A research site pipes acetylene to two users from one supply. It needs an exhausted valve manifold box, standing against a wall, that splits the supply into two separately regulated lines. Staff must be able to isolate, vent and nitrogen-purge one line while the other runs. With the door shut they must see each line's pressure and whether the extract is drawing.

The walls are light partitions that carry nothing. The floor is concrete and takes M10 anchors. Leaked gas must go to the extract, and if it burns, the box must stay closed until the supply is off. The site's alarm panel gives air at 4 to 7 bar while all is well, and gas must shut off by itself when that air goes. No electric supply is allowed in the box. No copper, silver or brass may touch the piped gas. The room is indoors, at 10 to 40 °C.

Five pipes of 6.35 x 0.89 mm come from above for welding: acetylene, nitrogen (up to 7 bar), vent and two outlets. The extract duct is 101.6 mm. The gas detector takes 6 mm hose, and the earth conductor is 6 mm².

The maker builds gas equipment. It has sheet-metal, machining, moulding, welding, coating and clean-assembly shops, and suppliers of castings, forgings, pressings, springs, rubber and plastics. It will build 200 a year.

| Item | Target or limit |
|---|---|
| Floor space, door shut | 800 wide x 450 mm deep |
| Height to duct joint | 2.1 m |
| Mass | 100 kg |
| Gas controls and door handle | 900 to 1,600 mm above floor |
| Acetylene supply | 1.5 bar at most |
| Each outlet | 15 standard l/min, set from 0.2 to 1.0 bar |
| Valve and regulator housings | 17 bar, by the site's pipe code |
| Extract | 100 m³/h; at least 1 m/s through the air inlets |
| Door | opens 90°, then takes 150 N at its edge |

---

**What decides the design**

Acetylene leaks are the main load case, so every joint that can be undone must sit in moving air. The pressures are low: 1.5 bar of acetylene, and up to 7 bar of nitrogen before its regulator. The 17 bar code rating governs the housings. Flow is small too. Both lines together draw 30 standard l/min, about 12 l/min at 1.5 bar, which moves at 12 m/s in a 4.55 mm bore. The site's tube size therefore serves throughout.

**A small box on a stand**

The partitions rule out hanging the box. A cabinet reaching the floor would work, but 600 x 350 x 1,500 mm holds 0.315 m³. An 800 mm high box on a 700 mm stand holds 0.168 m³, so 100 m³/h changes its air about 600 times an hour instead of 320.

The stand is 40 x 40 x 2 mm square tube. Its feet point outward and put the anchor holes 40 mm outside the box, where a drill reaches them. The box is 3 mm steel sheet because it may have to hold a fire. The pane is 7 mm wired glass, whose mesh holds it together when it cracks. It is clamped between ceramic fibre tapes, because foam ones would burn and leave it loose. The roof has no spare hole, as a plastic plug would burn out of it.

**Air that can be read on a gauge**

Air enters low in the door, below the lowest joint, and leaves through the roof. Inlets sized for just 1 m/s would pull under 2 Pa, which a dial hardly shows. Fifty slots of 32 x 3 mm give 4,700 mm² and 5.9 m/s. At a discharge factor of 0.62 that is about 55 Pa, readable on a 0 to 250 Pa gauge.

The gauge taps the collar below the damper, so it reads the box's own suction. The damper blade is 85 mm in a 97.6 mm bore, so nearly a quarter of the bore stays open even when it is shut. The detector's two taps lie above the damper's shaft.

**Two upright lines on one panel**

Horizontal lines would each need a bend to reach the roof. Upright ones run straight into it. From bottom to top, each has an isolating valve, purge tee, regulator, gauge tee, flashback arrestor, vent tee and outlet valve.

Nitrogen enters through its own regulator and a check valve, then reaches one purge valve per line. One vent valve per line leads to a shared check valve and the vent pipe. Shutting a line's isolator and outlet leaves the other line untouched.

In a single plane the crossing pipes would need jump bends. I use two planes 25 mm apart: feed and vent behind, lines and nitrogen in front. That leaves 18.6 mm between crossing tubes, but 6 mm where each purge line slants behind its line's feed.

Everything sits on an 8 mm aluminium panel, 494 x 635 mm, which passes through the 540 x 740 mm opening with 4 mm to spare beside the hinge arms. It can be welded and leak-tested on a bench. In steel it would weigh 13 kg more, which would use up the mass allowance. Fixed joints are orbital welds, and 22 metal-gasket face seals let parts come off. The risers under the valves are slotted 2 mm each way to take up weld shrinkage.

**A valve without packing**

A ball or needle valve seals its stem with packing, which wears and leaks. Here a 0.1 mm nickel-alloy diaphragm closes the gas room. A nut clamps its rim under a land 0.45 mm wide: 40 N m gives about 7.4 kN on 27 mm², or 270 MPa.

The stem has a 1 mm pitch and a 0.6 mm stroke, so the valve shuts in 0.6 of a turn. The dome is 0.75 mm high and never passes flat, so it springs open again. The gas touches only 316L, nickel alloy and PCTFE in the parts I make.

**Shutting off when the air goes**

A solenoid valve would bring electricity into the box. Instead one more valve of the same type takes an air piston in place of its stem, upstream of both lines. The 37 mm piston, less its 10 mm neck, has 997 mm². At 4 bar it lifts with 399 N against a spring of 310 N and an estimated 37 N of ring drag.

Without air the spring still presses with 290 N. Gas at 1.5 bar pushes back with at most 43 N over the whole 19 mm room, and the rings drag with the same 37 N. That leaves 210 N to flex the diaphragm and squeeze the seat; what these need has to be worked out. The air hose is plastic, so a fire that melts it also shuts the gas.

**Keeping the outlet under the supply limit**

A sensing piston would need a sliding seal in the gas, so the regulator uses a rippled 0.08 mm diaphragm. Wound right in, its spring gives 82 N. Less 10 N for the poppet's spring, over an effective 534 mm², that is 1.35 bar. Backed right off, the poppet's spring wins and the regulator shuts.

**The door**

The door turns on two hidden pins and latches itself. A hollow rubber strip 6 mm thick is squeezed by 2 mm, so air comes in through the slots. A slotted stay stops it at 90°. A push of 150 N at the edge, 587 mm from the pins, puts 660 N on the stay at its 133 mm lever. Its weakest section, beside the keyhole, is 36 mm² and sees 18 MPa, or about 40 MPa at the hole's edge, where 304 yields at 190. The lower hinge arm takes about 800 N from the stay and the door's weight, some 28 mm from the root of its 12 x 8 mm neck: about 140 MPa with the twist, under S235's 235.

A strap bonds door to shell, and the panel is bonded through its studs. The site's conductor lands on a stud on the left side.

**Making 200 a year**

At this volume moulds and dies for large parts don't pay their way, so the box is laser-cut, folded, welded and powder-coated. This asks for one bend radius and holes clear of the bends. The stand's tubes and the collar are sawn stock with square cuts.

Ten valves and three regulators a box make 2,000 and 600 a year. Their bodies are turned from bar, then milled and drilled, so passages must be straight holes that meet. Diaphragms are blanked and pressed, which needs shallow forms and flat rims. Tubes are bent at 16 mm radius with straight ends for the welding head.

I buy the arrestors, check valves, gauges, tees, glands, latch, pane, door seal, O-rings, hinge bushes and fasteners.

**Order of assembly**

1. Weld and coat the stand, shell and door.
2. Weld the gas runs, then build valves and regulators on them.
3. Lay inlet, vent and feed on the panel, hook in the lines, add nitrogen, make up the seals, tighten the risers and test.
4. Bolt the shell to the stand. Push the roof stubs up into their grommets, hang the panel, and draw the stubs down onto their unions.
5. Fit damper, gauge, duct and hoses, then hang the door and join its earth strap.

**Check against the brief**

- Floor space: met, 720 x 400 mm over the feet and door, of 800 x 450.
- Height: met, 1,652 of 2,100 mm to the duct joint.
- Mass: estimated at 88 of 100 kg without the door closer, screen and relief valve called for below, to be weighed with them.
- Control heights: met, 1,013 to 1,430 mm to the knobs' edges, within 900 to 1,600, with the door handle between.
- Supply of 1.5 bar: met for acetylene; no outlet can be set above it. But if the nitrogen regulator leaks, up to 7 bar can enter a line below its own regulator and squeeze acetylene left there above 1.5 bar. A relief valve into the vent must be added behind the nitrogen regulator.
- Outlet range: the setting is met by calculation, up to 1.35 bar at the regulator. The flow is to be tested: droop at 15 l/min is estimated at 0.08 bar, and the arrestor behind the regulator takes some pressure too.
- 17 bar housings: the wall round the regulator's gas room sees 1.7 x 35 / (2 x 2.6) = 11 MPa, where 316L yields at 170. Proof test to follow, with shut-off at that pressure. The air-worked valve must be shut first, as 17 bar in its open room pushes with 482 N against the spring's 290 N.
- Extract: 5.9 m/s by calculation with the door shut, against 1 m/s, to be measured. Missed with the door open, as told below.
- Door: opens 90°. The stay holds, but its blocks stand on 3 mm sheet and are to be tested.
- One line purged while the other runs: met, as each has its own isolator, purge, vent and outlet valve.
- Shut-off on loss of air: not shown until the seat's need is set against the 210 N left, then to be tested. No electric supply is used.
- Fire: missed. The door seal, the roof's grommets and the collar's flange gasket will burn, and so will the nylon tie post, whose screw then drops out of the roof and leaves a hole. All four must be replaced by kinds that last until the gas is off. How long that takes has to be worked out first. A stiffer seal may make the door harder to latch. The whole box is then to be tested.
- Banned metals: met for the piped gas. The air fittings and the studs for the window and earth clips are stainless steel too, because plated brass and copper plating would meet leaked gas diluted in air.
- Readings with the door shut: met, but the window sits right of centre beside the latch, so the left gauge is read from a step to the right.
- Room at 10 to 40 °C: the valve seats bear -23 to 65 °C; the bought parts' ranges are to be confirmed.
- Site connections: met, with 6.35 x 0.9 mm stubs, a 101.6 mm collar, 6 mm detector fittings, an M5 earth stud and 12 mm holes for the M10 anchors.

Other weak spots remain. With the door open, air enters at only 0.07 m/s, so leaked gas can miss the extract, and nothing closes the door but the operator. The door must get a closer that latches it against the new seal, which is to be tested. Its force has to be worked out once that seal is chosen. Behind the door must come a removable screen with glass before the gauges, an air gap at its foot and hand flaps, so that air enters at 1 m/s while one flap is open. At 100 m³/h the gap and that flap may have 278 cm² between them, and the flaps have to be laid out so that a hand reaches all 12 knobs. The box must be anchored, or it can tip with the door open. The valve diaphragm is stressed to an estimated 740 MPa, while annealed alloy 625 yields at about 415. Its foil must be cold-rolled to a yield above that stress, or its dome reshaped, and its life then needs a cycle test.

The model that follows doesn't have the new door seal, the new grommets, the new flange gasket, the new tie post, the closer, the screen, the relief valve or the stronger valve diaphragm, and it must not be released until they are in.

design.py (build123d, millimetres) builds the pieces and their assembly, and ends with product, the parts list, where each made piece names the folder of its shop programs. Its other words: bodies: what moves as one, the first standing still; joins: how the copies of a body hold; joints: a tree, each at 0 in the pose drawn; after: joints that move first; holds_by: the pair that keeps a setting, or hand, or load; stops: copies that meet at the end of a range; loops: pins that close a linkage; followers: pushed along until they touch; springs: their two ends; cables: drawn only; order: each copy with the way it comes from, and how far; show: about six seconds of the product at work; stands: false if it is held, hung or bolted down; mounted: what a wall, door or bench holds; comes_out: pulls right out; along: threaded on before the wire is fixed; bends: pressed aside as the other moves; yearly: how many are made in a year; spec: the ratings, loads, sizes and flows of such a product; turn: leaves its place by turning; aside: pushed off its place meanwhile; harnesses: wires and cables with their ends, holds and runs, cut to length. Part 1 of 3:

FILE: design.py
"""Valve manifold box for acetylene: an exhausted steel cabinet on a stand, with two hand-worked gas sticks that are vented and purged singly."""
import math

from build123d import *


# Cabinet. Its open front lies on y = 0. Every bend has an inside radius of one thickness.
WIDE, DEEP, HIGH, T = 600, 350, 800, 3
BASE = 700  # height of the stand
TOP = BASE + HIGH
RETURN = 30  # flange round the opening
THIN = 2  # sheet of the lock bracket
GROMMET_HOLE = 16
BULKHEAD, BULKHEAD_AT = 14, (-275, 255)  # takes the pilot air of the emergency valve
CORE, PILOT = {4: 3.3, 5: 4.2, 6: 5, 8: 6.8}, 3  # tap drills, and how far they go past a blind thread
CLEAR = {4: 4.5, 5: 5.5, 6: 6.6, 8: 9}
WELD_PLAY = 0.5  # added to a hole that has to find a welded stud or post

# Stand
LEG, LEG_WALL, LEG_R, PLATE = 40, 2, 4, 6
LEG_L, LONG_RAIL, SHORT_RAIL = BASE - PLATE, WIDE - 2 * LEG, DEEP - 2 * LEG
RAIL_Z = (BASE - LEG / 2, 150)
VENT = 4  # lets the air out of a rail as it is welded
CLEAT, CLEAT_T, CLEAT_HOLE = 60, 8, 18
FOOT_L, FOOT_W, ANCHOR, ANCHOR_X = 105, 50, 12, 60  # the feet point outward, so a drill reaches their holes
CORNERS = [(sx, sy) for sy in (-1, 1) for sx in (-1, 1)]
FLOOR_BOLTS = [(sx * (LONG_RAIL / 2 - CLEAT_HOLE), DEEP / 2 + sy * (SHORT_RAIL / 2 - CLEAT_HOLE)) for sx, sy in CORNERS]

# Door
DOOR, BEVEL, SEAM = 45, 20, 4
SKIN = T - DOOR  # y of its inner face
LIP, SEAL_W, SEAL_T = 22, 8, 6
WINDOW_X, WINDOW_Z, WINDOW_W, WINDOW_H, WINDOW_R = 65, 450, 250, 480, 12
SLOT_L, SLOT_W, SLOT_Z, SLOT_PITCH, SLOT_COUNT = 32, 3, 103, (45, 7), (5, 10)
POCKET_X, POCKET_Z, POCKET_W, POCKET_H = -165, 398, 155, 110
PANE, MESH, MESH_PITCH = 7, 0.5, 12.7
LAP, GLAZING_T, GLAZING_GAP, FRAME_W = 8, 2, 2, 23  # the glazing tapes are 3 thick, and drawn as pressed
SPACER, SLEEVE = 10, 14
SILL = [(x, WINDOW_H / 2 + LAP + SLEEVE / 2) for x in (-70, 70)]  # the pane stands on these two studs
STUDS = [(x, z) for x in (-140, 140) for z in (-240, -80, 80, 240)] + SILL  # z counts downward
EAR_W, EAR_H, EAR_HOLE = 110, 23, (40, 70)
HINGE_X, HINGE_Y, HINGE_Z = WIDE / 2 - 13, -17, (BASE + 100, TOP - 115)
# The hinges' flanged bush
HINGE_BORE = 8  # shaft diameter
HINGE_OD = 10  # housing bore
HINGE_L = 10  # length in all, flange included
HINGE_FLANGE = 15  # flange diameter
HINGE_T = 1  # flange thickness
HINGE_CH = 0.8  # length of the lead-in outside
ARM_T, PIN = 8, HINGE_BORE
ARM_NECK, SWING = -11, 90  # the stay stops the door 10 degrees before its lip would meet the arms' necks
# Door stay. It turns on a screw in the door, and its slot runs on a screw in the floor
STAY_BLOCK, STAY_W, STAY_T, STAY_SLOT, KEYHOLE, SHOULDER, SHOULDER_L = (50, 25, 30), 24, 4, 8.5, 15, 8, 5
STAY_Z, STAY_THREAD = BASE + T + STAY_BLOCK[2], 12
STAY_PIVOT, STAY_PIN, HINGE = Vector(69, -26, STAY_Z), Vector(80, 22, STAY_Z), Axis((HINGE_X, HINGE_Y, 0), (0, 0, 1))
AJAR = 5  # degrees open, where the door is hung and lifted off
STAY_L, KEYHOLE_X = [(STAY_PIN - (STAY_PIVOT - HINGE.position).rotate(Axis.Z, a) - HINGE.position).length for a in (SWING, AJAR)]
PIVOT, FINGER, PULL = (-52, 7), 21, 35  # the paddle's pin, lever and angle
BOLT_Y, BOLT_T, BOLT_TIP, BOLT_TAIL, GUIDE_END = 22, 14, -103, -25, 18
KEEPER_X, KEEPER, KEEPER_SLOT = -260, (34, 47, 60), (16, 22)

# Exhaust
COLLAR_Y, COLLAR_D, COLLAR_WALL, COLLAR_H = 196, 101.6, 2, 150
FLANGE_D, FLANGE_PCD, FLANGE_BOLTS, GASKET_T, GASKET_GAP = 130, 117, 6, 2, 1.7
EXHAUST = COLLAR_D - 2 * COLLAR_WALL
DUCT_L, DUCT_WALL = 200, 1.5  # the duct runs on into the building's exhaust
SOCKET_D, SOCKET_L = 16, 30
TAPS = [(35, 0), (120, 0), (125, 30)]  # for gauge, sample and return: height, and degrees from the left toward the back
SPIGOT, SPIGOT_HOLE, TAP_BORE = 9.8, 10, 5
G18, G18_PITCH, G18_CORE, G18_DEEP = 9.73, 0.907, 8.8, 9  # ISO 228 G1/8
DAMPER_Z, LOCK_X, LOCK_W, LOCK_H = 80, 77, 60, 50
DAMPER_SET = 60  # degrees from shut
SHAFT, SHAFT_HOLE, SHAFT_FROM, SHAFT_TO, SHAFT_FLATS = 10, 10.3, -55, 99, 6.2
BLADE_D, BLADE_T, BLADE_SEAT, BLADE_SEAT_L, BLADE_SCREW = 85, 1.5, 3, 86, 25  # shut, the blade leaves a quarter of the bore open
LEVER_R, LEVER_T, LEVER_PIN, LOCK_SLOT = 18, 4, 4, 5
LEVER_X = LOCK_X - THIN - LEVER_T
SHAFT_NECK = LEVER_X + LEVER_T - 0.3
BRACKET_X, BRACKET_Y, BRACKET_W, BRACKET_H, BRACKET_R, DIAL_Z = 245, 40, 100, 113, 10, 57
BRACKET_FOOT, BRACKET_SCREWS = 40, [(-40, 24), (40, 24)]
BEZEL, GAUGE_BODY, DIAL, CLAMP_H, CLAMP_DEEP = 74, 66, 52, 24, 45
GAUGE_DEEP, GAUGE_STUD, GAUGE_STUD_L, GAUGE_PORT, CLAMP_T = 38, 20, 12, 20, 1.2

# Hoses
HOSE, FITTING_L, TUBE_STOP = 6, 19, 2  # a hose is pushed into its fitting as far as the stop
BULKHEAD_STOP, BARB_L = 10, 10
HOSE_Y, TIE_X = 264, (35, 190, 218)
BUNDLE, TIE_W, TIE_T, TIE_HEAD = 12.5, 2.5, 1, (4.7, 5, 3.6)
TIE_BASE, TIE_SADDLE, TIE_H = (19, 19, 2), 8, 3.5
TIE_POST_X, TIE_POST_D, TIE_POST_H, TIE_POST_THREAD = -65, 12, 30, 12  # behind the collar it keeps the loops off the roof and the gas stubs

# Earthing
EARTH_Z, SHELL_EARTH_Y, DOOR_EARTH_X, DOOR_EARTH_Z = BASE + 200, 80, 255, BASE + 300
STUD_FOOT, EARTH_FLANGE, LUG_T, EARTH_WASHER_T = 1, 12, 1, 1.2
CLIP_D, CLIP_W, CLIP_T, CLIP_HOLE, CLIP_REACH, CLIP_WASHER_T = 5, 10, 1.2, 4.4, 10.5, 0.8
CLIP_BEHIND_LUG = 50
ARM_CLIP, ARM_CLIP_TURN = (-28, 30), 20  # its screw on the hinge arm; it is turned to lead the strap away from the door's lip

# Face seal 1/4, thread 9/16-18 UNF, on tube 1/4 x 0.035 inch
TUBE, TUBE_WALL, BORE, BEND_R = 6.35, 0.9, 4.6, 16
FS_D, FS_PITCH, FS_NOSE, FS_NOSE_L, FS_HEX, FS_HEX_Z = 14.29, 1.411, 12.2, 4.8, 15.88, (15.7, 21)
FS_END = FS_HEX_Z[0] - 2.5  # where the thread's relief begins
BEAD, BEAD_R, BEAD_H, FS_GASKET = 7.85, 0.8, 0.4, 0.7
WELD_STUB, TEE_CUBE = 6.5, 8  # a micro orbital head needs 6.35 of straight tube on each side of its seam
MALE_L, TEE_ARM = FS_HEX_Z[1] + WELD_STUB, TEE_CUBE / 2 + WELD_STUB
GLAND_L, ARRESTOR_L, CHECK_L = 18.3, 84, 31.5
FEMALE_L = GLAND_L + FS_GASKET

BODY_H, AXIS, BODY_TOP, MOUNT_Y, MOUNT_DEEP = 22, 11, 36, 12.7, 9
BOSS_PITCH, RELIEF, UNDERCUT, FOIL, REG_FOIL = 1.5, 3, 0.4, 0.1, 0.08
RELIEF_DEEP, DRILLED_TO = 1.6, AXIS - 2.5  # a relief's diameter is so many pitches under its thread
LEDGE, LAND_EDGE = 34.5, 1  # a diaphragm lies on a ledge in a recess; the chamfer of what clamps it leaves a sealing land 0.45 wide
SHANK, SHANK_L, SHANK_FLAT, SHANK_HOLE, LEAD_IN, SET_Z, SET_R = 6, 12, 2.4, 13, 0.3, 6, 12
VALVE_D, VALVE_END, VALVE_BOSS, VALVE_RIM, VALVE_ROOM = 42, 14 + WELD_STUB, 27, 22, 19
VALVE_FLOOR, VALVE_OUT, VALVE_OUT_X = 32.5, 4, 7.25
SEAT_D, SEAT_Z, SEAT_H, SEAT_EDGE, SEAT_WALL, STAKE = 8, 30.5, 4.25, 0.8, 10, 0.4
WALL_TOP = SEAT_Z + SEAT_H - SEAT_EDGE + STAKE  # the seat stands 0.4 over its wall, so the stem follows it down as it beds in
DOME, DOME_OPEN = 0.75, 0.7  # the dome's height when free, and under the button of an open valve
STROKE, CROWN = 0.6, 40  # the last 0.1 of the stroke squeezes the seat; the foil rolls onto the button's crown
BONNET_Z, BONNET_H, BONNET_FLANGE, BONNET_NECK, BONNET_VENT, BONNET_VENT_Z = LEDGE + FOIL, 22, 5, 16, 1.5, 10.2
NUT_AF, REG_NUT_AF, NUT_H, NUT_LID = 32, 50, 17, 4  # greased, and tightened to 40 and 100 N m
BUTTON_D, BUTTON_H, BUTTON_EDGE, STEM, STEM_COLLAR, STEM_L, FINE = 10, 7, 0.5, 8, 3.5, 16, 1
BUTTON_FACE = BUTTON_D - 0.1 - 2 * BUTTON_EDGE
CROWN_H = CROWN - math.sqrt(CROWN ** 2 - (BUTTON_FACE / 2) ** 2)
STEM_Z, BONNET_ROOM = BONNET_Z + DOME_OPEN + BUTTON_H, DOME_OPEN + BUTTON_H + STEM_COLLAR
VALVE_KNOB, INDEX = (40, 6, 20, 18), (2, 1)  # diameter, skirt's depth and bore, hub's height; width and depth of its index
REG_D, REG_END, REG_BOSS, REG_RIM, REG_ROOM, REG_FLOOR, REG_OUT_X = 58, 22 + WELD_STUB, 42, 38, 35, 33, 12.5
RETAINER, RETAINER_HOLE, REG_SEAT_Z, REG_SEAT_T, ORIFICE = 14, 5, 26, 1.5, 4.5
RETAINER_END, WELL, WELL_Z, GUIDE, GUIDE_Z = REG_SEAT_Z + 2, 10, 8, 4, 3.5
POPPET_D, POPPET_PIN, POPPET_HEAD_Z = 7, 2.5, 22
LIFT, RISE = 0.6, 0.5  # the diaphragm's travel under and over the shut poppet; full flow needs a lift of 0.1
POPPET_Z, POPPET_CONE_Z = GUIDE_Z + LIFT, REG_SEAT_Z - (POPPET_D - ORIFICE) / 2
POPPET_SPRING = dict(wire=0.8, outer=6.5, active_coils=7, free_length=17.5, fitted_length=POPPET_HEAD_Z - WELL_Z)
RANGE_SPRING = dict(wire=2.5, outer=20, active_coils=7, free_length=51, fitted_length=46)
SPRING_PLATE, TOWER, TOWER_BORE, TOWER_FLATS, FLATS_Z, CAP_VENT = 3, 30, 21, 27, (14, 26), 3
PLATE_NOSE, PLATE_RIM, PLATE_H = 1, 23, 4.5
CAP_Z, CAP_HOLLOW, CAP_NUT = LEDGE + REG_FOIL, 2.5, 12
SCREW, SCREW_HEAD, SCREW_COLLAR, SCREW_TIP, BACK_OFF, WIND_IN = 10, 14, 3, (4, 1), 4.5, 4  # wound right in, a regulator gives 1.4 bar
SCREW_Z = CAP_Z + PLATE_H + RANGE_SPRING["fitted_length"] + SPRING_PLATE + SCREW_TIP[1]
CAP_ROOM = SCREW_Z - CAP_Z + SCREW_COLLAR + BACK_OFF
SCREW_L = SCREW_COLLAR + BACK_OFF + CAP_NUT + WIND_IN
REG_KNOB = (48, 26, 32, 22)
FLUTES, FLUTE_D, FLUTE_DEEP, BAND, BADGE, BADGE_DEEP = 8, 12, 1.2, 6, 0.6, 0.5
VALVE_FOIL_D, REG_FOIL_D, RIPPLES, RIPPLE_H = 21.5, 37.8, (8, 12.5, 17), 0.4
RETAINER_H, RETAINER_NOSE, DRIVER_SLOT = REG_FLOOR - REG_SEAT_Z - REG_SEAT_T, 1.5, (2, 1.5)

# Actuator of the emergency valve: 4 to 7 bar hold it open, its spring shuts it against 17 bar. z = 0 is the bonnet's top
CYLINDER_D, CYLINDER_FLATS, CYLINDER_BORE, CYLINDER_BASE, CYLINDER_BOSS, CYLINDER_BOSS_L, CYLINDER_SPIGOT = 45, 41, 37, 15, 42, 14, 9
ROD, ROD_HOLE, NECK, NECK_FLOOR, PISTON_T, PISTON_GAP, PISTON_STOP, RING_LEAD = 4, 4.2, 10, 3, 6, 1.5, 15, 0.8
SHUT_SPRING = dict(wire=3.2, outer=22, active_coils=4, free_length=33, fitted_length=24)
ACTUATOR_Z, PISTON_TOP = BONNET_Z + BONNET_H, CYLINDER_BASE + PISTON_GAP + PISTON_T
CYLINDER_H = PISTON_TOP + SHUT_SPRING["fitted_length"]
RINGS = [(NECK, 1.5, 9), (CYLINDER_BORE, 2, PISTON_TOP - PISTON_T / 2)]  # each O-ring's bore, cord and height
RING_SQUEEZE, RING_ROOM = 0.2, 1.4  # of the cord
PORT_Z, PORT_DEEP, AIR_HOLE, AIR_HOLE_Y = CYLINDER_BASE / 2, 7.5, 2.5, -11.5
LID_T, LID_SKIRT, LID_HOLE, LID_HOLE_X = 5, 13, 4, 13.5

# Gas panel. Feed and vent lie in the rear plane; sticks and nitrogen stand on risers in front of them.
POST_D, POST_L, POST_STUD, PANEL_T = 16, 10, 17, 8
RISER, LOW_RISER = (35, 34), (10, 27)  # height, and how far its two front screws lie from the line
RISER_L, RISER_EDGE, RISER_WEB, RISER_SLOT, COUNTERBORE = 24, 7, 4.5, 6, 10
RISER_SLIDE = 2  # each way along the line: it takes up weld shrinkage, gasket crush and the lengths of bought parts
PANEL_W, PANEL_H, PANEL_Z, PANEL_Y = 494, 635, 1147.5, DEEP - T - POST_L - PANEL_T
POSTS = [(sx * (PANEL_W / 2 - 13), PANEL_Z + sz * (PANEL_H / 2 - 15)) for sx, sz in CORNERS]
REAR, FRONT = PANEL_Y - LOW_RISER[0] - AXIS, PANEL_Y - RISER[0] - AXIS
STICKS = (-112, 112)
LOOP_X, LOOP_Z, PURGE_LOOP_X, PURGE_LOOP_Z, REG_Z = 212, 915, 163, 945, 1150
PURGE_Z, HEADER_Z, VENT_X, STUB_TOP = 1075, 1112, -166, TOP + 55  # inlet, purge, vent and outlet valves
INLET_X, ELBOW_H = -LOOP_X, 32
BRANCH_X = (STICKS[1] ** 2 + (REAR - FRONT) ** 2) / (2 * STICKS[1])  # a vent valve is as far from its stick as from the middle: one elbow serves both
BRANCHES = (-BRANCH_X, BRANCH_X)
TIP = VALVE_END + MALE_L  # from a valve's middle to its bead
PURGE_TEE_Z = REG_Z - REG_END - FEMALE_L - MALE_L - TEE_ARM
ISOLATOR_Z = PURGE_TEE_Z - TEE_ARM - VALVE_END
GAUGE_Z = REG_Z + REG_END + FEMALE_L + MALE_L + TEE_ARM
ARRESTOR_Z = GAUGE_Z + TEE_ARM + FEMALE_L + ARRESTOR_L / 2
VENT_TEE_Z = ARRESTOR_Z + ARRESTOR_L / 2 + FEMALE_L + TEE_ARM
UPPER_Z = VENT_TEE_Z + TEE_ARM + VALVE_END
ROOF_BEAD = UPPER_Z + TIP
EMERGENCY_Z, NITROGEN_Z, VENT_Z = UPPER_Z - 2 * VALVE_END - CHECK_L, ROOF_BEAD - MALE_L - REG_END, VENT_TEE_Z - ELBOW_H - VALVE_END
FORK_Z, VENT_FORK_Z, FEED_Z = PURGE_Z + VALVE_END + ELBOW_H, VENT_Z - TIP - FEMALE_L - ELBOW_H, ISOLATOR_Z - TIP - FEMALE_L
CHECKS = [(INLET_X, REAR, EMERGENCY_Z + VALVE_END), (0, FRONT, NITROGEN_Z - REG_END - CHECK_L), (VENT_X, REAR, ROOF_BEAD - MALE_L - CHECK_L)]
STUB_L, DROP_L, NITROGEN_L = STUB_TOP - ROOF_BEAD - FEMALE_L, EMERGENCY_Z - TIP - FEMALE_L - HEADER_Z - TEE_ARM, CHECKS[1][2] - FORK_Z - TEE_ARM
LINES = [(INLET_X, REAR), (0, FRONT), *[(x, FRONT) for x in STICKS], (VENT_X, REAR)]  # through the roof: gas, nitrogen, two outlets, vent
# Place, riser and way of flow (up is 1): inlet, outlet, isolating, purge, vent and emergency valves; the sticks' and the nitrogen's regulators
MOUNTS = [(INLET_X, UPPER_Z, LOW_RISER, -1), *[(x, z, RISER, 1) for z in (UPPER_Z, ISOLATOR_Z) for x in STICKS],
          *[(x, z, under, -1) for z, under in ((PURGE_Z, RISER), (VENT_Z, LOW_RISER)) for x in BRANCHES], (INLET_X, EMERGENCY_Z, LOW_RISER, -1),
          *[(x, REG_Z, RISER, 1) for x in STICKS], (0, NITROGEN_Z, RISER, -1)]
TUBE_CLAMPS, TUBE_CLAMP, TUBE_CLAMP_SCREW, TUBE_CLAMP_GAP = [(VENT_X, 1373), (LOOP_X, 1060)], (40, 15), 12, 0.5
RISER_TAPS = [(x + side * span, z) for x, z, (_, span), _ in MOUNTS for side in (-1, 1)]
CLAMP_TAPS = [(x + side * TUBE_CLAMP_SCREW, z) for x, z in TUBE_CLAMPS for side in (-1, 1)]
PANEL_TAPS = RISER_TAPS + CLAMP_TAPS
LOOP = [(INLET_X, REAR, HEADER_Z - TEE_ARM), (INLET_X, REAR, LOOP_Z), (STICKS[0], FRONT, LOOP_Z), (STICKS[0], FRONT, FEED_Z)]
HEADER = [(INLET_X + TEE_ARM, REAR, HEADER_Z), (LOOP_X, REAR, HEADER_Z), (LOOP_X, REAR, LOOP_Z), (STICKS[1], FRONT, LOOP_Z), (STICKS[1], FRONT, FEED_Z)]
ELBOW = [(0, 0, 0), (BRANCH_X - TEE_ARM, 0, 0), (BRANCH_X - TEE_ARM, 0, -ELBOW_H)]
VENT_LINE = [(0, REAR, VENT_FORK_Z - TEE_ARM), *[(x, REAR, VENT_FORK_Z - TEE_ARM - ELBOW_H) for x in (0, VENT_X)], CHECKS[2]]
PURGE_WAYS = [Vector(side * (PURGE_LOOP_X - STICKS[1]), REAR - FRONT).normalized() for side in (-1, 1)]
VENT_WAYS = [Vector(b - x, REAR - FRONT).normalized() for b, x in zip(BRANCHES, STICKS)]
PURGE_LINES = [[(b, FRONT, PURGE_Z - TIP - FEMALE_L), (b, FRONT, PURGE_LOOP_Z), *[(side * PURGE_LOOP_X, REAR, z) for z in (PURGE_LOOP_Z, PURGE_TEE_Z)],
                Vector(x, FRONT, PURGE_TEE_Z) + TEE_ARM * way] for side, b, x, way in zip((-1, 1), BRANCHES, STICKS, PURGE_WAYS)]

UP, CUT = (Align.CENTER, Align.CENTER, Align.MIN), Mode.SUBTRACT


# Features

def step(d, z0, z1, mode=Mode.ADD):
    """A cylinder on the z axis."""
    with Locations((0, 0, z0)):
        Cylinder(d / 2, z1 - z0, align=UP, mode=mode)


def bore(d, z0, z1):
    step(d, z0, z1, CUT)


def block(x, y, z, mode=Mode.ADD):
    """A box between two values on each axis."""
    with Locations((sum(x) / 2, sum(y) / 2, sum(z) / 2)):
        Box(x[1] - x[0], y[1] - y[0], z[1] - z[0], mode=mode)


def hexagon(flats, z0, z1):
    with BuildPart() as bar:
        with BuildSketch(Plane.XY.offset(z0)):
            RegularPolygon(flats / 2, 6, major_radius=False)
        extrude(amount=z1 - z0)
    add(bar.part)


def rim(part, d, z):
    """The circular edge of that diameter at that height."""
    return part.edges().filter_by(GeomType.CIRCLE).filter_by(lambda e: abs(2 * e.radius - d) + abs(e.arc_center.Z - z) < 0.01)


def folded(*points, t=T):
    """Bent sheet seen along its bends. The points run anticlockwise round its outside."""
    with BuildSketch() as section:
        with BuildLine():
            FilletPolyline(*points, radius=2 * t)
            offset(amount=t, side=Side.LEFT)
        make_face()
    return section.sketch


def ring(outer, inner, high):
    with BuildPart() as part:
        step(outer, 0, high)
        bore(inner, 0, high)
    return part.part


def border(w, h, r, wide, thick):
    """A flat frame round an opening of w x h."""
    with BuildPart() as part:
        with BuildSketch():
            RectangleRounded(w + 2 * wide, h + 2 * wide, r)
            RectangleRounded(w, h, r, mode=CUT)
        extrude(amount=thick)
    return part.part


# Cabinet and stand

def make_shell():
    x = WIDE / 2
    with BuildPart() as shell:
        extrude(folded((x - RETURN, 0), (x, 0), (x, DEEP), (-x, DEEP), (-x, 0), (RETURN - x, 0)), HIGH, dir=(0, 0, 1))
    return shell.part


def end_plate(outline, flange):
    """A plate under z = 0, its edge on y = 0 folded down between the flanges of the walls round it."""
    half = WIDE / 2 - flange - 0.2
    with BuildPart() as plate:
        with BuildSketch():
            add(outline)
            Rectangle(2 * (half + T), 4 * T, mode=CUT)
            with GridLocations(2 * half + T, 0, 2, 1):  # bend reliefs; the corner welds fill them
                SlotOverall(6 * T, T, rotation=90, mode=CUT)
        extrude(amount=-T)
        with BuildSketch(Plane.YZ):
            add(folded((4 * T, 0), (0, 0), (0, -flange)))
        extrude(amount=half, both=True)
    return plate.part


def shell_plate():
    return end_plate(Pos(0, DEEP / 2) * RectangleRounded(WIDE - 2 * T, DEEP - 2 * T, T, mode=Mode.PRIVATE), RETURN)


ROOF_BOLTS = [(BRACKET_X + x, BRACKET_Y + y) for x, y in BRACKET_SCREWS]


def make_roof():
    blank = shell_plate()
    with BuildPart() as roof:
        add(blank)
        for d, places in ((EXHAUST, [(0, COLLAR_Y)]), (GROMMET_HOLE, LINES), (BULKHEAD + 0.5, [BULKHEAD_AT]),
                          (CLEAR[4], [*ROOF_BOLTS, (TIE_POST_X, HOSE_Y)])):
            with Locations(*places):
                Hole(d / 2)
    return roof.part


def make_floor():
    blank = shell_plate()
    with BuildPart() as floor:
        add(blank)
        with Locations(*FLOOR_BOLTS):
            Hole(CLEAR[8] / 2)
    return floor.part


def make_post():
    """The gas panel hangs on its stud, which stays bare and earths it."""
    with BuildPart() as post:
        step(POST_D, 0, POST_L)
        step(6, POST_L, POST_L + POST_STUD)
        chamfer(rim(post, POST_D, POST_L) + rim(post, 6, POST_L + POST_STUD), 0.6)
    return post.part


def make_keeper():
    """The bolt shoots into its slot, so a shut door can be neither pulled open nor lifted off its pins."""
    foot, leg, high = KEEPER
    with BuildPart() as keeper:
        extrude(folded((-foot, 0), (0, 0), (0, leg)), high / 2, both=True)
        with BuildSketch(Plane.YZ), Locations((BOLT_Y - T + KEEPER_SLOT[0] / 2, 0)):
            RectangleRounded(*KEEPER_SLOT, 1.5)
        extrude(amount=-T, mode=CUT)
    return keeper.part


def make_hinge_arm():
    """A swan neck: welded behind the shell's flange, it reaches round the door's lip."""
    wall, flange = WIDE / 2 - T - HINGE_X, T - HINGE_Y
    with BuildPart() as arm:
        with BuildSketch() as outline:
            Polygon((-PIN, 0), (-PIN, ARM_NECK), (-22, ARM_NECK), (-22, flange), (wall, flange), (wall, 40), (-36, 40), (-36, -23), (-8, -23),
                    (5, -9), (PIN, 0), align=None)
            fillet(outline.vertices().filter_by(lambda v: v.X < -30 or v.Y < -20 or (v.X, v.Y) == (wall, flange)), T + 1)
            Circle(PIN)
            Circle(PIN / 2, mode=CUT)
            with Locations(ARM_CLIP):
                Circle(4 / 2, mode=CUT)
        extrude(amount=ARM_T)
    return arm.part


def square_tube(length, vented=True):
    with BuildPart() as tube:
        with BuildSketch():
            RectangleRounded(LEG, LEG, LEG_R)
            RectangleRounded(LEG - 2 * LEG_WALL, LEG - 2 * LEG_WALL, LEG_R - LEG_WALL, mode=CUT)
        extrude(amount=length / 2, both=True)
        if vented:
            with Locations(Plane.XZ):
                bore(VENT, 0, LEG)
    return tube.part


def make_leg():
    return square_tube(LEG_L, vented=False)


def make_long_rail():
    return square_tube(LONG_RAIL)


def make_short_rail():
    return square_tube(SHORT_RAIL)


def make_cleat():
    with BuildPart() as cleat:
        with BuildSketch():
            Polygon((0, 0), (CLEAT, 0), (CLEAT, 10), (10, CLEAT), (0, CLEAT), align=None)
            with Locations((CLEAT_HOLE, CLEAT_HOLE)):
                Circle(8 / 2, mode=CUT)
        extrude(amount=-CLEAT_T)
    return cleat.part


def make_foot():
    with BuildPart() as foot:
        with BuildSketch():
            with Locations(((FOOT_L - FOOT_W) / 2, 0)):
                RectangleRounded(FOOT_L, FOOT_W, 5)
            with Locations((ANCHOR_X, 0)):
                Circle(ANCHOR / 2, mode=CUT)
        extrude(amount=PLATE)
    return foot.part


# Door

DOOR_SIDE = [(WIDE / 2 - BEVEL, -DOOR), (WIDE / 2, BEVEL - DOOR), (WIDE / 2, -SEAM)]
DOOR_PLAN = [(-x, y) for x, y in DOOR_SIDE[::-1]] + DOOR_SIDE


def make_door():
    with BuildPart() as door:
        extrude(folded((LIP - WIDE / 2, -SEAM), *DOOR_PLAN, (WIDE / 2 - LIP, -SEAM)), HIGH, dir=(0, 0, 1))
        with BuildSketch(Plane.XZ.offset(DOOR)):
            with Locations((WINDOW_X, WINDOW_Z)):
                RectangleRounded(WINDOW_W, WINDOW_H, WINDOW_R)
            with Locations((POCKET_X, POCKET_Z)):
                Rectangle(POCKET_W, POCKET_H)
            with Locations((WINDOW_X, SLOT_Z)), GridLocations(*SLOT_PITCH, *SLOT_COUNT):
                SlotOverall(SLOT_L, SLOT_W)
        extrude(amount=-T, mode=CUT)
    return door.part


def door_inside():
    with BuildSketch() as plan:
        Polygon(*DOOR_PLAN, align=None)
        fillet(plan.vertices(), 2 * T)
        offset(amount=-T)
    return plan.sketch


def make_door_cap():
    return end_plate(Rot(0, 0, 180) * Pos(0, SEAM) * door_inside(), LIP)


def make_hinge_lug():
    plan = Pos(-HINGE_X, -HINGE_Y) * door_inside()
    with BuildPart() as lug:
        with BuildSketch():
            add(plan)
            Rectangle(2 * 14, 2 * DOOR, mode=Mode.INTERSECT)
            Circle(HINGE_OD / 2, mode=CUT)
        extrude(amount=ARM_T)
    return lug.part


def make_stay_block():
    with BuildPart() as part:
        Box(*STAY_BLOCK, align=UP)
        bore(6, STAY_BLOCK[2] - STAY_THREAD, STAY_BLOCK[2])
        bore(CORE[6], STAY_BLOCK[2] - STAY_THREAD - PILOT, STAY_BLOCK[2])
    return part.part


def make_stay():
    """The far end of its slot stops the door; the keyhole passes the screw's head when the door is lifted off."""
    near, far = (STAY_PIN - STAY_PIVOT).length - SHOULDER / 2, STAY_L - (STAY_SLOT - SHOULDER) / 2
    with BuildPart() as stay:
        with BuildSketch():
            SlotCenterPoint((STAY_L / 2, 0), (0, 0), STAY_W)
            Circle(STAY_SLOT / 2, mode=CUT)
            SlotCenterPoint(((near + far) / 2, 0), (near, 0), STAY_SLOT, mode=CUT)
            with Locations((KEYHOLE_X, 0)):
                Circle(KEYHOLE / 2, mode=CUT)
        extrude(amount=STAY_T)
    return stay.part


def make_pocket_half():
    """Two walls of the latch pocket, standing on z = 0, and an ear that carries the latch."""
    x, y = POCKET_W / 2 + T, POCKET_H / 2
    with BuildPart() as half:
        extrude(folded((x, y + T), (-x, y + T), (-x, -y)), SKIN, dir=(0, 0, -1))
        block((-EAR_W / 2 - T, EAR_W / 2 + T), (y, y + T), (0, 2.5 * T), CUT)
        with BuildSketch(Plane.YZ):
            add(folded((y, 4 * T), (y, 0), (y + EAR_H, 0)))
        extrude(amount=EAR_W / 2, both=True)
        with Locations((-EAR_HOLE[0], EAR_HOLE[1]), EAR_HOLE):
            bore(CLEAR[5], 0, T)
    return half.part


def make_window_frame():
    with BuildPart() as frame:
        add(border(WINDOW_W, WINDOW_H, WINDOW_R, FRAME_W, T))
        with Locations(*STUDS):
            Hole((CLEAR[5] + WELD_PLAY) / 2)
    return frame.part


def make_glazing_tape():
    return border(WINDOW_W, WINDOW_H, WINDOW_R, LAP, GLAZING_T)


def make_door_seal():
    return border(WIDE - 2 * LIP + 2, HIGH - 2 * LIP + 2, 3, SEAL_W, SEAL_T)


def make_glass():
    """One side of the wired pane."""
    with BuildPart() as glass:
        with BuildSketch():
            RectangleRounded(WINDOW_W + 2 * LAP, WINDOW_H + 2 * LAP, WINDOW_R)
        extrude(amount=(PANE - MESH) / 2)
    return glass.part


def make_wire_mesh():
    cells, cell = (int(WINDOW_W / MESH_PITCH) + 1, int(WINDOW_H / MESH_PITCH) + 1), Rectangle(MESH_PITCH - MESH, MESH_PITCH - MESH).wire()
    edge = Rectangle(*[n * MESH_PITCH + MESH for n in cells]).wire()
    holes = [place * cell for place in GridLocations(MESH_PITCH, MESH_PITCH, *cells)]
    with BuildPart() as mesh:
        extrude(Face(edge, holes), MESH, clean=False)
    return mesh.part


# Paddle latch, bought. Its plate lies on y = 0 and its bolt points to -x.

def make_latch_case():
    px, py = PIVOT
    with BuildPart() as case:
        block((-POCKET_W / 2 - T, POCKET_W / 2 + T), (0, 2), (-POCKET_H / 2 - EAR_H, POCKET_H / 2 + EAR_H))
        with BuildSketch(Plane.XZ), Locations((-4, 0)):
            RectangleRounded(126, 80, 8)
        extrude(amount=-(BOLT_Y - 2))
        with BuildSketch(Plane.XZ), Locations((-4, 0)):
            RectangleRounded(122, 76, 6)
        extrude(amount=-(BOLT_Y - 4), mode=CUT)
        block((-64, GUIDE_END + 2), (BOLT_Y - 2, BOLT_Y + BOLT_T + 2), (-10, 10))
        block((-64, GUIDE_END), (BOLT_Y - 0.1, BOLT_Y + BOLT_T + 0.1), (-8.1, 8.1), CUT)
        block((px - 3, px + 16), (py, BOLT_Y), (-4, 4), CUT)
        with Locations((px, py)):
            bore(6.2, -40, 40)
        with Locations(Plane.XZ):
            with GridLocations(2 * EAR_HOLE[0], 2 * EAR_HOLE[1], 2, 2):
                bore(CLEAR[5], -2, 0)
            with Locations((14, -15), (14, 15)):  # rivets
                step(6, 4 - BOLT_Y, 6 - BOLT_Y)
    return case.part


LOCK_AT = Plane.XZ * Pos(-27, 0, 4)


def make_latch_paddle():
    px, py = PIVOT
    with BuildPart() as paddle:
        with BuildSketch(Plane.XZ.offset(2)), Locations((-27, 0)):
            RectangleRounded(62, 64, 5)
        extrude(amount=4)
        block((px - 3, px + 3), (-2, py), (-28, 28))
        block((px - 3, px + 3), (py, py + FINGER), (-3.5, 3.5))
        with Locations(PIVOT):
            step(6, -40, 40)
        with Locations((px, py + FINGER)):
            step(6, -3.5, 3.5)
        with Locations(LOCK_AT):
            bore(16, -2, 2)
    return paddle.part


def make_latch_lock():
    """Its key blocks the paddle; key and turning barrel are left out"""
    with BuildPart() as lock:
        step(16, -14, 2)
        step(19, 2, 5)
        chamfer(rim(lock, 19, 5), 1)
        bore(11, 4.5, 5)
        block((-3.5, 3.5), (-1, 1), (-8, 5), CUT)
    return lock.part


def make_latch_bolt():
    with BuildPart() as bolt:
        with BuildSketch():
            Polygon((BOLT_TIP, BOLT_Y), (BOLT_TAIL, BOLT_Y), (BOLT_TAIL, BOLT_Y + BOLT_T), (BOLT_TIP + BOLT_T - 2, BOLT_Y + BOLT_T),
                    (BOLT_TIP, BOLT_Y + 2), align=None)
        extrude(amount=8, both=True)
        block((PIVOT[0] - 16, PIVOT[0] + 3), (BOLT_Y, BOLT_Y + BOLT_T), (-4, 4), CUT)  # long enough to slam past the finger
    return bolt.part


# Exhaust collar, damper and gauge bracket

TAP_PLACES = [Rot(0, 0, -angle) * Pos(-COLLAR_D / 2, 0, z) * Rot(0, -90, 0) for z, angle in TAPS]


def make_collar():
    with BuildPart() as collar:
        add(ring(COLLAR_D, EXHAUST, COLLAR_H))
        with Locations(*TAP_PLACES):
            bore(SPIGOT_HOLE, -2 * COLLAR_WALL, COLLAR_WALL)
        with Locations(Pos(0, 0, DAMPER_Z) * Rot(0, 90, 0)):
            bore(SHAFT_HOLE, -COLLAR_D, COLLAR_D)
    return collar.part


def bolted_ring(inner, thick):
    with BuildPart() as flange:
        add(ring(FLANGE_D, inner, thick))
        with PolarLocations(FLANGE_PCD / 2, FLANGE_BOLTS):
            Hole(CLEAR[4] / 2)
    return flange.part


def make_flange():
    return bolted_ring(COLLAR_D + 0.2, T)


def make_flange_gasket():
    return bolted_ring(EXHAUST, GASKET_T)


def make_duct():
    return ring(COLLAR_D, COLLAR_D - 2 * DUCT_WALL, DUCT_L)


def make_socket():
    with BuildPart() as socket:
        step(SOCKET_D, 0, SOCKET_L)
        step(SPIGOT, -COLLAR_WALL, 0)
        bore(TAP_BORE, -COLLAR_WALL, SOCKET_L)
        bore(G18, SOCKET_L - G18_DEEP, SOCKET_L)
        bore(G18_CORE, SOCKET_L - G18_DEEP - PILOT, SOCKET_L)
        chamfer(rim(socket, SOCKET_D, SOCKET_L), 0.5)
    return socket.part


def make_lock_bracket():
    y = LOCK_W / 2
    root = math.sqrt((COLLAR_D / 2) ** 2 - (y - THIN) ** 2)
    short = math.degrees((LOCK_SLOT - LEVER_PIN) / 2 / LEVER_R)  # the slot's ends stop the lever's pin
    quadrant = SlotArc(CenterArc((0, 0), LEVER_R, short, 90 - 2 * short), LOCK_SLOT)
    with BuildPart() as bracket:
        extrude(folded((root, -y), (LOCK_X, -y), (LOCK_X, y), (root, y), t=THIN), LOCK_H / 2, both=True)
        with BuildSketch(Plane.YZ.offset(LOCK_X)):
            Circle(CLEAR[6] / 2)
            add(quadrant)
        extrude(amount=-THIN, mode=CUT)
    return bracket.part


def make_damper_shaft():
    with BuildPart() as shaft:
        step(SHAFT, SHAFT_FROM, SHAFT_NECK)
        step(6, SHAFT_NECK, SHAFT_TO)
        chamfer(rim(shaft, SHAFT, SHAFT_FROM) + rim(shaft, 6, SHAFT_TO), 0.6)
        block((-SHAFT, SHAFT), (BLADE_SEAT, SHAFT), (-BLADE_SEAT_L / 2, BLADE_SEAT_L / 2), CUT)
        for y in ((SHAFT_FLATS / 2, SHAFT), (-SHAFT, -SHAFT_FLATS / 2)):
            block((-SHAFT, SHAFT), y, (LEVER_X, SHAFT_NECK), CUT)
        with Locations(Plane.XZ), GridLocations(0, 2 * BLADE_SCREW, 1, 2):
            bore(4, -SHAFT, SHAFT)
    return shaft.part


def make_damper_blade():
    with BuildPart() as blade:
        step(BLADE_D, 0, BLADE_T)
        with GridLocations(2 * BLADE_SCREW, 0, 2, 1):
            Hole(CLEAR[4] / 2)
    return blade.part


def make_damper_lever():
    with BuildPart() as lever:
        with BuildSketch():
            Circle(SHAFT)
            SlotCenterPoint((LEVER_R / 2, 0), (0, 0), 3 * LEVER_PIN)
        extrude(amount=LEVER_T)
        with BuildSketch():
            Circle(SHAFT_HOLE / 2)
            Rectangle(2 * SHAFT, SHAFT_FLATS + 0.2, mode=Mode.INTERSECT)
            with Locations((LEVER_R, 0)):
                Circle(LEVER_PIN / 2)
        extrude(amount=LEVER_T, mode=CUT)
    return lever.part


def make_gauge_bracket():
    with BuildPart() as bracket:
        with BuildSketch(Plane.YZ):
            add(folded((0, BRACKET_H), (0, 0), (BRACKET_FOOT, 0)))
        extrude(amount=BRACKET_W / 2, both=True)
        fillet(bracket.edges().filter_by(Axis.Y).group_by(Axis.Z)[-1], BRACKET_R)
        with Locations(Plane.XZ * Pos(0, DIAL_Z)):
            bore(GAUGE_BODY + 1, -T, 0)
        with Locations(*BRACKET_SCREWS):
            bore(CLEAR[4], 0, T)
    return bracket.part


# Gas panel and lines

def make_panel():
    with BuildPart() as panel:
        with BuildSketch():
            RectangleRounded(PANEL_W, PANEL_H, 5)
            with Locations(*[(x, z - PANEL_Z) for x, z in POSTS]):
                Circle((CLEAR[6] + WELD_PLAY) / 2, mode=CUT)
            with Locations(*[(x, z - PANEL_Z) for x, z in PANEL_TAPS]):
                Circle(5 / 2, mode=CUT)
        extrude(amount=-PANEL_T)
    return panel.part


def riser(high, span):
    """A valve or regulator is screwed to it from below; its slots take the screws into the panel, from the front."""
    with BuildPart() as part:
        Box(RISER_L, 2 * (span + RISER_EDGE), high, align=UP)
        with GridLocations(0, 2 * MOUNT_Y, 1, 2):
            bore(CLEAR[5], 0, high)
            bore(COUNTERBORE, 0, high - RISER_WEB)
        for wide, z in ((RISER_SLOT, 0), (COUNTERBORE, RISER_WEB)):
            with BuildSketch(Plane.XY.offset(z)), GridLocations(0, 2 * span, 1, 2):
                SlotCenterToCenter(2 * RISER_SLIDE, wide)
            extrude(amount=high, mode=CUT)
    return part.part


def make_riser():
    return riser(*RISER)


def make_low_riser():
    return riser(*LOW_RISER)


def tube_clamp_blank():
    wide, thick = TUBE_CLAMP
    with BuildPart() as half:
        block((-wide / 2, wide / 2), (TUBE_CLAMP_GAP / 2, PANEL_Y - REAR), (0, thick))
        bore(TUBE, 0, thick)
    return half.part


def make_tube_clamp():
    """One of two like halves; the tube runs along z."""
    with BuildPart() as half:
        add(tube_clamp_blank())
        with Locations(Plane.XZ * Pos(0, TUBE_CLAMP[1] / 2)), GridLocations(2 * TUBE_CLAMP_SCREW, 0, 2, 1):
            bore(CLEAR[5], REAR - PANEL_Y, 0)
    return half.part


def bent_tube(points):
    with BuildPart() as tube:
        with BuildLine() as path:
            FilletPolyline(*[Vector(p) - Vector(points[0]) for p in points], radius=BEND_R)
        with BuildSketch(Plane((0, 0, 0), z_dir=Vector(points[1]) - Vector(points[0]))):
            Circle(TUBE / 2)
            Circle(TUBE / 2 - TUBE_WALL, mode=CUT)
        sweep(path=path.line)
    return tube.part


def make_loop():
    return bent_tube(LOOP)


def make_header():
    return bent_tube(HEADER)


def make_left_purge_line():
    return bent_tube(PURGE_LINES[0])


def make_right_purge_line():
    return bent_tube(PURGE_LINES[1])


def make_vent_line():
    return bent_tube(VENT_LINE)


def make_elbow():
    return bent_tube(ELBOW)


def make_nitrogen_line():
    return ring(TUBE, TUBE - 2 * TUBE_WALL, NITROGEN_L)


def make_drop():
    return ring(TUBE, TUBE - 2 * TUBE_WALL, DROP_L)


def make_stub():
    return ring(TUBE, TUBE - 2 * TUBE_WALL, STUB_L)


def beaded(d, length):
    """The nose of a face seal: its bead's top lies on z = 0 and looks to -z."""
    with BuildPart() as nose:
        step(d, BEAD_H, length)
        with Locations((0, 0, BEAD_R)):
            Torus(BEAD / 2, BEAD_R)
    return nose.part


def make_male_end():
    with BuildPart() as end:
        add(beaded(FS_NOSE, FS_HEX_Z[0]))
        with Locations((0, 0, FS_NOSE_L)):
            Cone(FS_NOSE / 2, FS_D / 2, 1, align=UP)
        step(FS_D, FS_NOSE_L + 1, FS_END)
        hexagon(FS_HEX, *FS_HEX_Z)
        step(TUBE, FS_HEX_Z[1], MALE_L)
        bore(BORE, 0, MALE_L)
    return end.part


# Diaphragm valve

def gas_body(d, end, boss, out_x):
    """A round body with two weld stubs, a threaded boss, and the cross drillings that meet its inlet and outlet."""
    with BuildPart() as body:
        step(d, 0, BODY_H)
        block((WELD_STUB - end, end - WELD_STUB), (-d, d), (0, BODY_H), Mode.INTERSECT)
        step(boss - RELIEF_DEEP * BOSS_PITCH, BODY_H, BODY_H + RELIEF)
        step(boss, BODY_H + RELIEF, BODY_TOP)
        chamfer(rim(body, boss, BODY_TOP), 1)
        with Locations(Pos(0, 0, AXIS) * Rot(0, 90, 0)):
            step(TUBE, -end, end)
            bore(BORE, -end, 0)
            bore(BORE, out_x, end)
        with GridLocations(0, 2 * MOUNT_Y, 1, 2):
            bore(5, 0, MOUNT_DEEP)
            bore(CORE[5], 0, MOUNT_DEEP + PILOT)
    return body.part


def valve_blank():
    """The body before its seat is staked in."""
    with BuildPart() as body:
        add(gas_body(VALVE_D, VALVE_END, VALVE_BOSS, VALVE_OUT_X))
        bore(VALVE_RIM, LEDGE, BODY_TOP)
        bore(VALVE_ROOM, VALVE_FLOOR, BODY_TOP)
        step(SEAT_WALL, VALVE_FLOOR, WALL_TOP)
        bore(SEAT_D, SEAT_Z, BODY_TOP)
        bore(BORE, DRILLED_TO, BODY_TOP)
        with Locations((VALVE_OUT_X, 0)):
            bore(VALVE_OUT, DRILLED_TO, BODY_TOP)
    return body.part


def make_valve_body():
    """The top of the seat's wall is bent in over the seat's chamfer."""
    with BuildPart() as body:
        add(valve_blank())
        chamfer(rim(body, SEAT_WALL, WALL_TOP), 0.35)
        step(SEAT_D, WALL_TOP - STAKE, WALL_TOP)
        with Locations((0, 0, WALL_TOP - STAKE)):
            Cone(SEAT_D / 2, SEAT_D / 2 - STAKE, STAKE, align=UP, mode=CUT)
    return body.part


def make_valve_seat():
    d = SEAT_D + 0.08  # pressed in
    with BuildPart() as seat:
        add(ring(d, BORE, SEAT_H))
        chamfer(rim(seat, d, SEAT_H), SEAT_EDGE)
        chamfer(rim(seat, d, 0), LEAD_IN)
    return seat.part


def dome(thick, d):
    """The valve diaphragm's underside and what lies above it."""
    r, edge = VALVE_ROOM / 2, d / 2
    curve = (r * r + DOME * DOME) / (2 * DOME)
    with BuildPart() as part:
        with BuildSketch(Plane.XZ):
            with BuildLine():
                RadiusArc((0, DOME), (r, 0), curve)
                Polyline((r, 0), (edge, 0), (edge, thick), (r, thick))
                RadiusArc((0, DOME + thick), (r, thick), curve)
                Line((0, DOME), (0, DOME + thick))
            make_face()
        revolve(axis=Axis.Z)
    return part.part


def make_valve_diaphragm():
    return dome(FOIL, VALVE_FOIL_D)


def make_button():
    r, face = BUTTON_FACE / 2 + BUTTON_EDGE, BUTTON_FACE / 2
    with BuildPart() as button:
        with BuildSketch(Plane.XZ):
            with BuildLine():
                RadiusArc((face, CROWN_H), (0, 0), CROWN)
                Polyline((face, CROWN_H), (r, CROWN_H + BUTTON_EDGE), (r, BUTTON_H - BUTTON_EDGE), (face, BUTTON_H), (0, BUTTON_H), (0, 0))
            make_face()
        revolve(axis=Axis.Z)
    return button.part


def make_bonnet():
    with BuildPart() as bonnet:
        step(VALVE_RIM - 0.1, 0, BONNET_FLANGE)
        step(BONNET_NECK, 0, BONNET_H)
        chamfer(rim(bonnet, BONNET_NECK, BONNET_H), 0.5)
        chamfer(rim(bonnet, VALVE_RIM - 0.1, 0), LAND_EDGE)
        Cone(VALVE_ROOM / 2, BUTTON_D / 2, DOME + 0.4, align=UP, mode=CUT)
        bore(BUTTON_D, 0, BONNET_ROOM)
        bore(STEM, 0, BONNET_H)
        with Locations(Pos(0, 0, BONNET_VENT_Z) * Rot(0, 90, 0)):  # shows a leak of the diaphragm
            bore(BONNET_VENT, 0, BONNET_NECK)
    return bonnet.part


def union_nut(flats, boss, neck):
    """It presses a bonnet or cap on the diaphragm without turning it."""
    with BuildPart() as nut:
        hexagon(flats, NUT_LID - NUT_H, NUT_LID)
        bore(boss, -NUT_H, 0)
        bore(boss + UNDERCUT, -RELIEF, 0)
        bore(neck + 0.5, 0, NUT_LID)
    return nut.part


def make_bonnet_nut():
    return union_nut(NUT_AF, VALVE_BOSS, BONNET_NECK)


def spindle(d, collar_d, collar, length):
    """A fine screw with a stop collar below and a shank with a flat for the knob. It runs in PFPE grease, outside the gas."""
    with BuildPart() as screw:
        step(collar_d, 0, collar)
        step(d - RELIEF_DEEP * FINE, collar, collar + 2 * FINE)
        step(d, collar + 2 * FINE, length)
        step(SHANK - 0.04, length, length + SHANK_L)
        chamfer(rim(screw, d, length) + rim(screw, SHANK - 0.04, length + SHANK_L), 0.5)
        block((SHANK_FLAT, SHANK), (-SHANK, SHANK), (length + SET_Z - SHANK / 2, length + SET_Z + SHANK / 2), CUT)
    return screw.part


def make_stem():
    return spindle(STEM, BUTTON_D - 0.2, STEM_COLLAR, STEM_L)

def knob(d, skirt, skirt_bore, hub):
    with BuildPart() as part:
        step(d, -skirt, hub)
        chamfer(rim(part, d, hub), 2)
        bore(skirt_bore, -skirt, 0)
        bore(SHANK, 0, SHANK_HOLE)
        chamfer(rim(part, SHANK, 0), LEAD_IN)
        bore(BADGE * d, hub - BADGE_DEEP, hub)
        with PolarLocations((d + FLUTE_D) / 2 - FLUTE_DEEP, FLUTES, 180 / FLUTES):
            bore(FLUTE_D, BAND - skirt, hub)
        with Locations(Pos(0, 0, SET_Z) * Rot(0, 90, 0)):
            bore(4, 0, SET_R)
            bore(CLEAR[4], SET_R, d)
    return part.part


def make_valve_knob():
    """The bonnet is clamped so that the index points along the flow when the valve is open."""
    d, _, _, hub = VALVE_KNOB
    with BuildPart() as part:
        add(knob(*VALVE_KNOB))
        with BuildSketch(Plane.XY.offset(hub)):
            SlotCenterPoint((d / 4, 0), (0, 0), INDEX[0])
        extrude(amount=-INDEX[1], mode=CUT)
    return part.part


# Actuator

def make_cylinder():
    """It screws into a valve's bonnet in place of the stem."""
    boss = CYLINDER_H - CYLINDER_BOSS_L
    with BuildPart() as cylinder:
        step(STEM, -CYLINDER_SPIGOT, -2 * FINE)
        step(STEM - RELIEF_DEEP * FINE, -2 * FINE, 0)
        step(CYLINDER_D, 0, boss - RELIEF)
        step(CYLINDER_BOSS - RELIEF_DEEP * BOSS_PITCH, boss - RELIEF, boss)
        step(CYLINDER_BOSS, boss, CYLINDER_H)
        for d, z in ((ROD_HOLE, -CYLINDER_SPIGOT), (NECK, NECK_FLOOR), (CYLINDER_BORE, CYLINDER_BASE)):
            bore(d, z, CYLINDER_H)
        chamfer(rim(cylinder, NECK, CYLINDER_BASE) + rim(cylinder, CYLINDER_BORE, CYLINDER_H) + rim(cylinder, CYLINDER_BOSS, CYLINDER_H), RING_LEAD)
        chamfer(rim(cylinder, STEM, -CYLINDER_SPIGOT), 0.5)
        block((-CYLINDER_D, CYLINDER_D), (CYLINDER_FLATS / 2, CYLINDER_D), (0, CYLINDER_BASE), CUT)
        block((-CYLINDER_D, CYLINDER_D), (-CYLINDER_D, -CYLINDER_FLATS / 2), (0, CYLINDER_BASE), CUT)
        with Locations(AIR_PORT):
            bore(G18, -PORT_DEEP, 0)
            bore(G18_CORE, -PORT_DEEP - PILOT, 0)
        with Locations((0, AIR_HOLE_Y)):
            bore(AIR_HOLE, PORT_Z, CYLINDER_BASE)
    return cylinder.part


AIR_PORT = Plane.XZ.location * Pos(0, PORT_Z, CYLINDER_FLATS / 2)
GROOVES = [(d - 2 * cord * (1 - RING_SQUEEZE), z - RING_ROOM * cord / 2, z + RING_ROOM * cord / 2) for d, cord, z in RINGS]


def make_piston():
    """Its rod presses the button; its top guides the spring and stops on the lid."""
    with BuildPart() as piston:
        step(ROD, STEM_Z - ACTUATOR_Z, CYLINDER_BASE)
        step(NECK - 0.1, NECK_FLOOR + PISTON_GAP, PISTON_TOP)
        step(CYLINDER_BORE - 0.1, PISTON_TOP - PISTON_T, PISTON_TOP)
        step(PISTON_STOP, PISTON_TOP, CYLINDER_H)
        for d, z0, z1 in GROOVES:
            bore(CYLINDER_BORE, z0, z1)
            step(d, z0, z1)
        chamfer(rim(piston, PISTON_STOP, CYLINDER_H), 0.5)
    return piston.part


def make_shut_spring():
    return coil(SHUT_SPRING)


def make_cylinder_lid():
    with BuildPart() as lid:
        step(CYLINDER_D, -LID_SKIRT, LID_T)
        chamfer(rim(lid, CYLINDER_D, LID_T), 1)
        bore(CYLINDER_BOSS, -LID_SKIRT, 0)
        bore(CYLINDER_BOSS + UNDERCUT, -RELIEF, 0)
        with GridLocations(2 * LID_HOLE_X, 0, 2, 1):  # for a pin spanner; they vent the spring's room
            bore(LID_HOLE, 0, LID_T)
    return lid.part


# Regulator

def make_regulator_body():
    with BuildPart() as body:
        add(gas_body(REG_D, REG_END, REG_BOSS, REG_OUT_X))
        bore(REG_RIM, LEDGE, BODY_TOP)
        bore(REG_ROOM, REG_FLOOR, BODY_TOP)
        bore(RETAINER, RETAINER_END, BODY_TOP)
        bore(RETAINER - FINE, REG_SEAT_Z, BODY_TOP)
        bore(WELL, WELL_Z, BODY_TOP)
        bore(GUIDE, GUIDE_Z, BODY_TOP)
        with Locations((REG_OUT_X, 0)):
            bore(BORE, DRILLED_TO, BODY_TOP)
    return body.part


def make_poppet():
    """Shut on its seat, its pin just reaches the flat diaphragm; wide open it stands on the floor of its guide."""
    with BuildPart() as poppet:
        step(GUIDE - 0.1, POPPET_Z, POPPET_HEAD_Z)
        chamfer(rim(poppet, GUIDE - 0.1, POPPET_Z), LEAD_IN)
        step(POPPET_D, POPPET_HEAD_Z, POPPET_CONE_Z)
        with Locations((0, 0, POPPET_CONE_Z)):
            Cone(POPPET_D / 2, POPPET_PIN / 2, (POPPET_D - POPPET_PIN) / 2, align=UP)
        step(POPPET_PIN, POPPET_CONE_Z, LEDGE)
    return poppet.part


def make_regulator_seat():
    return ring(RETAINER - FINE - 0.1, ORIFICE, REG_SEAT_T)


def make_retainer():
    with BuildPart() as retainer:
        step(RETAINER - RELIEF_DEEP * FINE, 0, RETAINER_NOSE)
        step(RETAINER, RETAINER_NOSE, RETAINER_H)
        bore(RETAINER_HOLE, 0, RETAINER_H)
        with Locations((0, 0, RETAINER_H)):
            Box(2 * RETAINER, DRIVER_SLOT[0], 2 * DRIVER_SLOT[1], mode=CUT)
    return retainer.part


def rippled(thick, d):
    """The regulator diaphragm's underside and what lies above it."""
    first, last, edge = RIPPLES[0], RIPPLES[-1], d / 2
    with BuildPart() as part:
        with BuildSketch(Plane.XZ):
            with BuildLine():
                for a, b in zip(RIPPLES, RIPPLES[1:]):
                    for z in (0, thick):
                        ThreePointArc((a, z), ((a + b) / 2, z + RIPPLE_H), (b, z))
                Polyline((first, 0), (0, 0), (0, thick), (first, thick))
                Polyline((last, 0), (edge, 0), (edge, thick), (last, thick))
            make_face()
        revolve(axis=Axis.Z)
    return part.part


def make_regulator_diaphragm():
    return rippled(REG_FOIL, REG_FOIL_D)
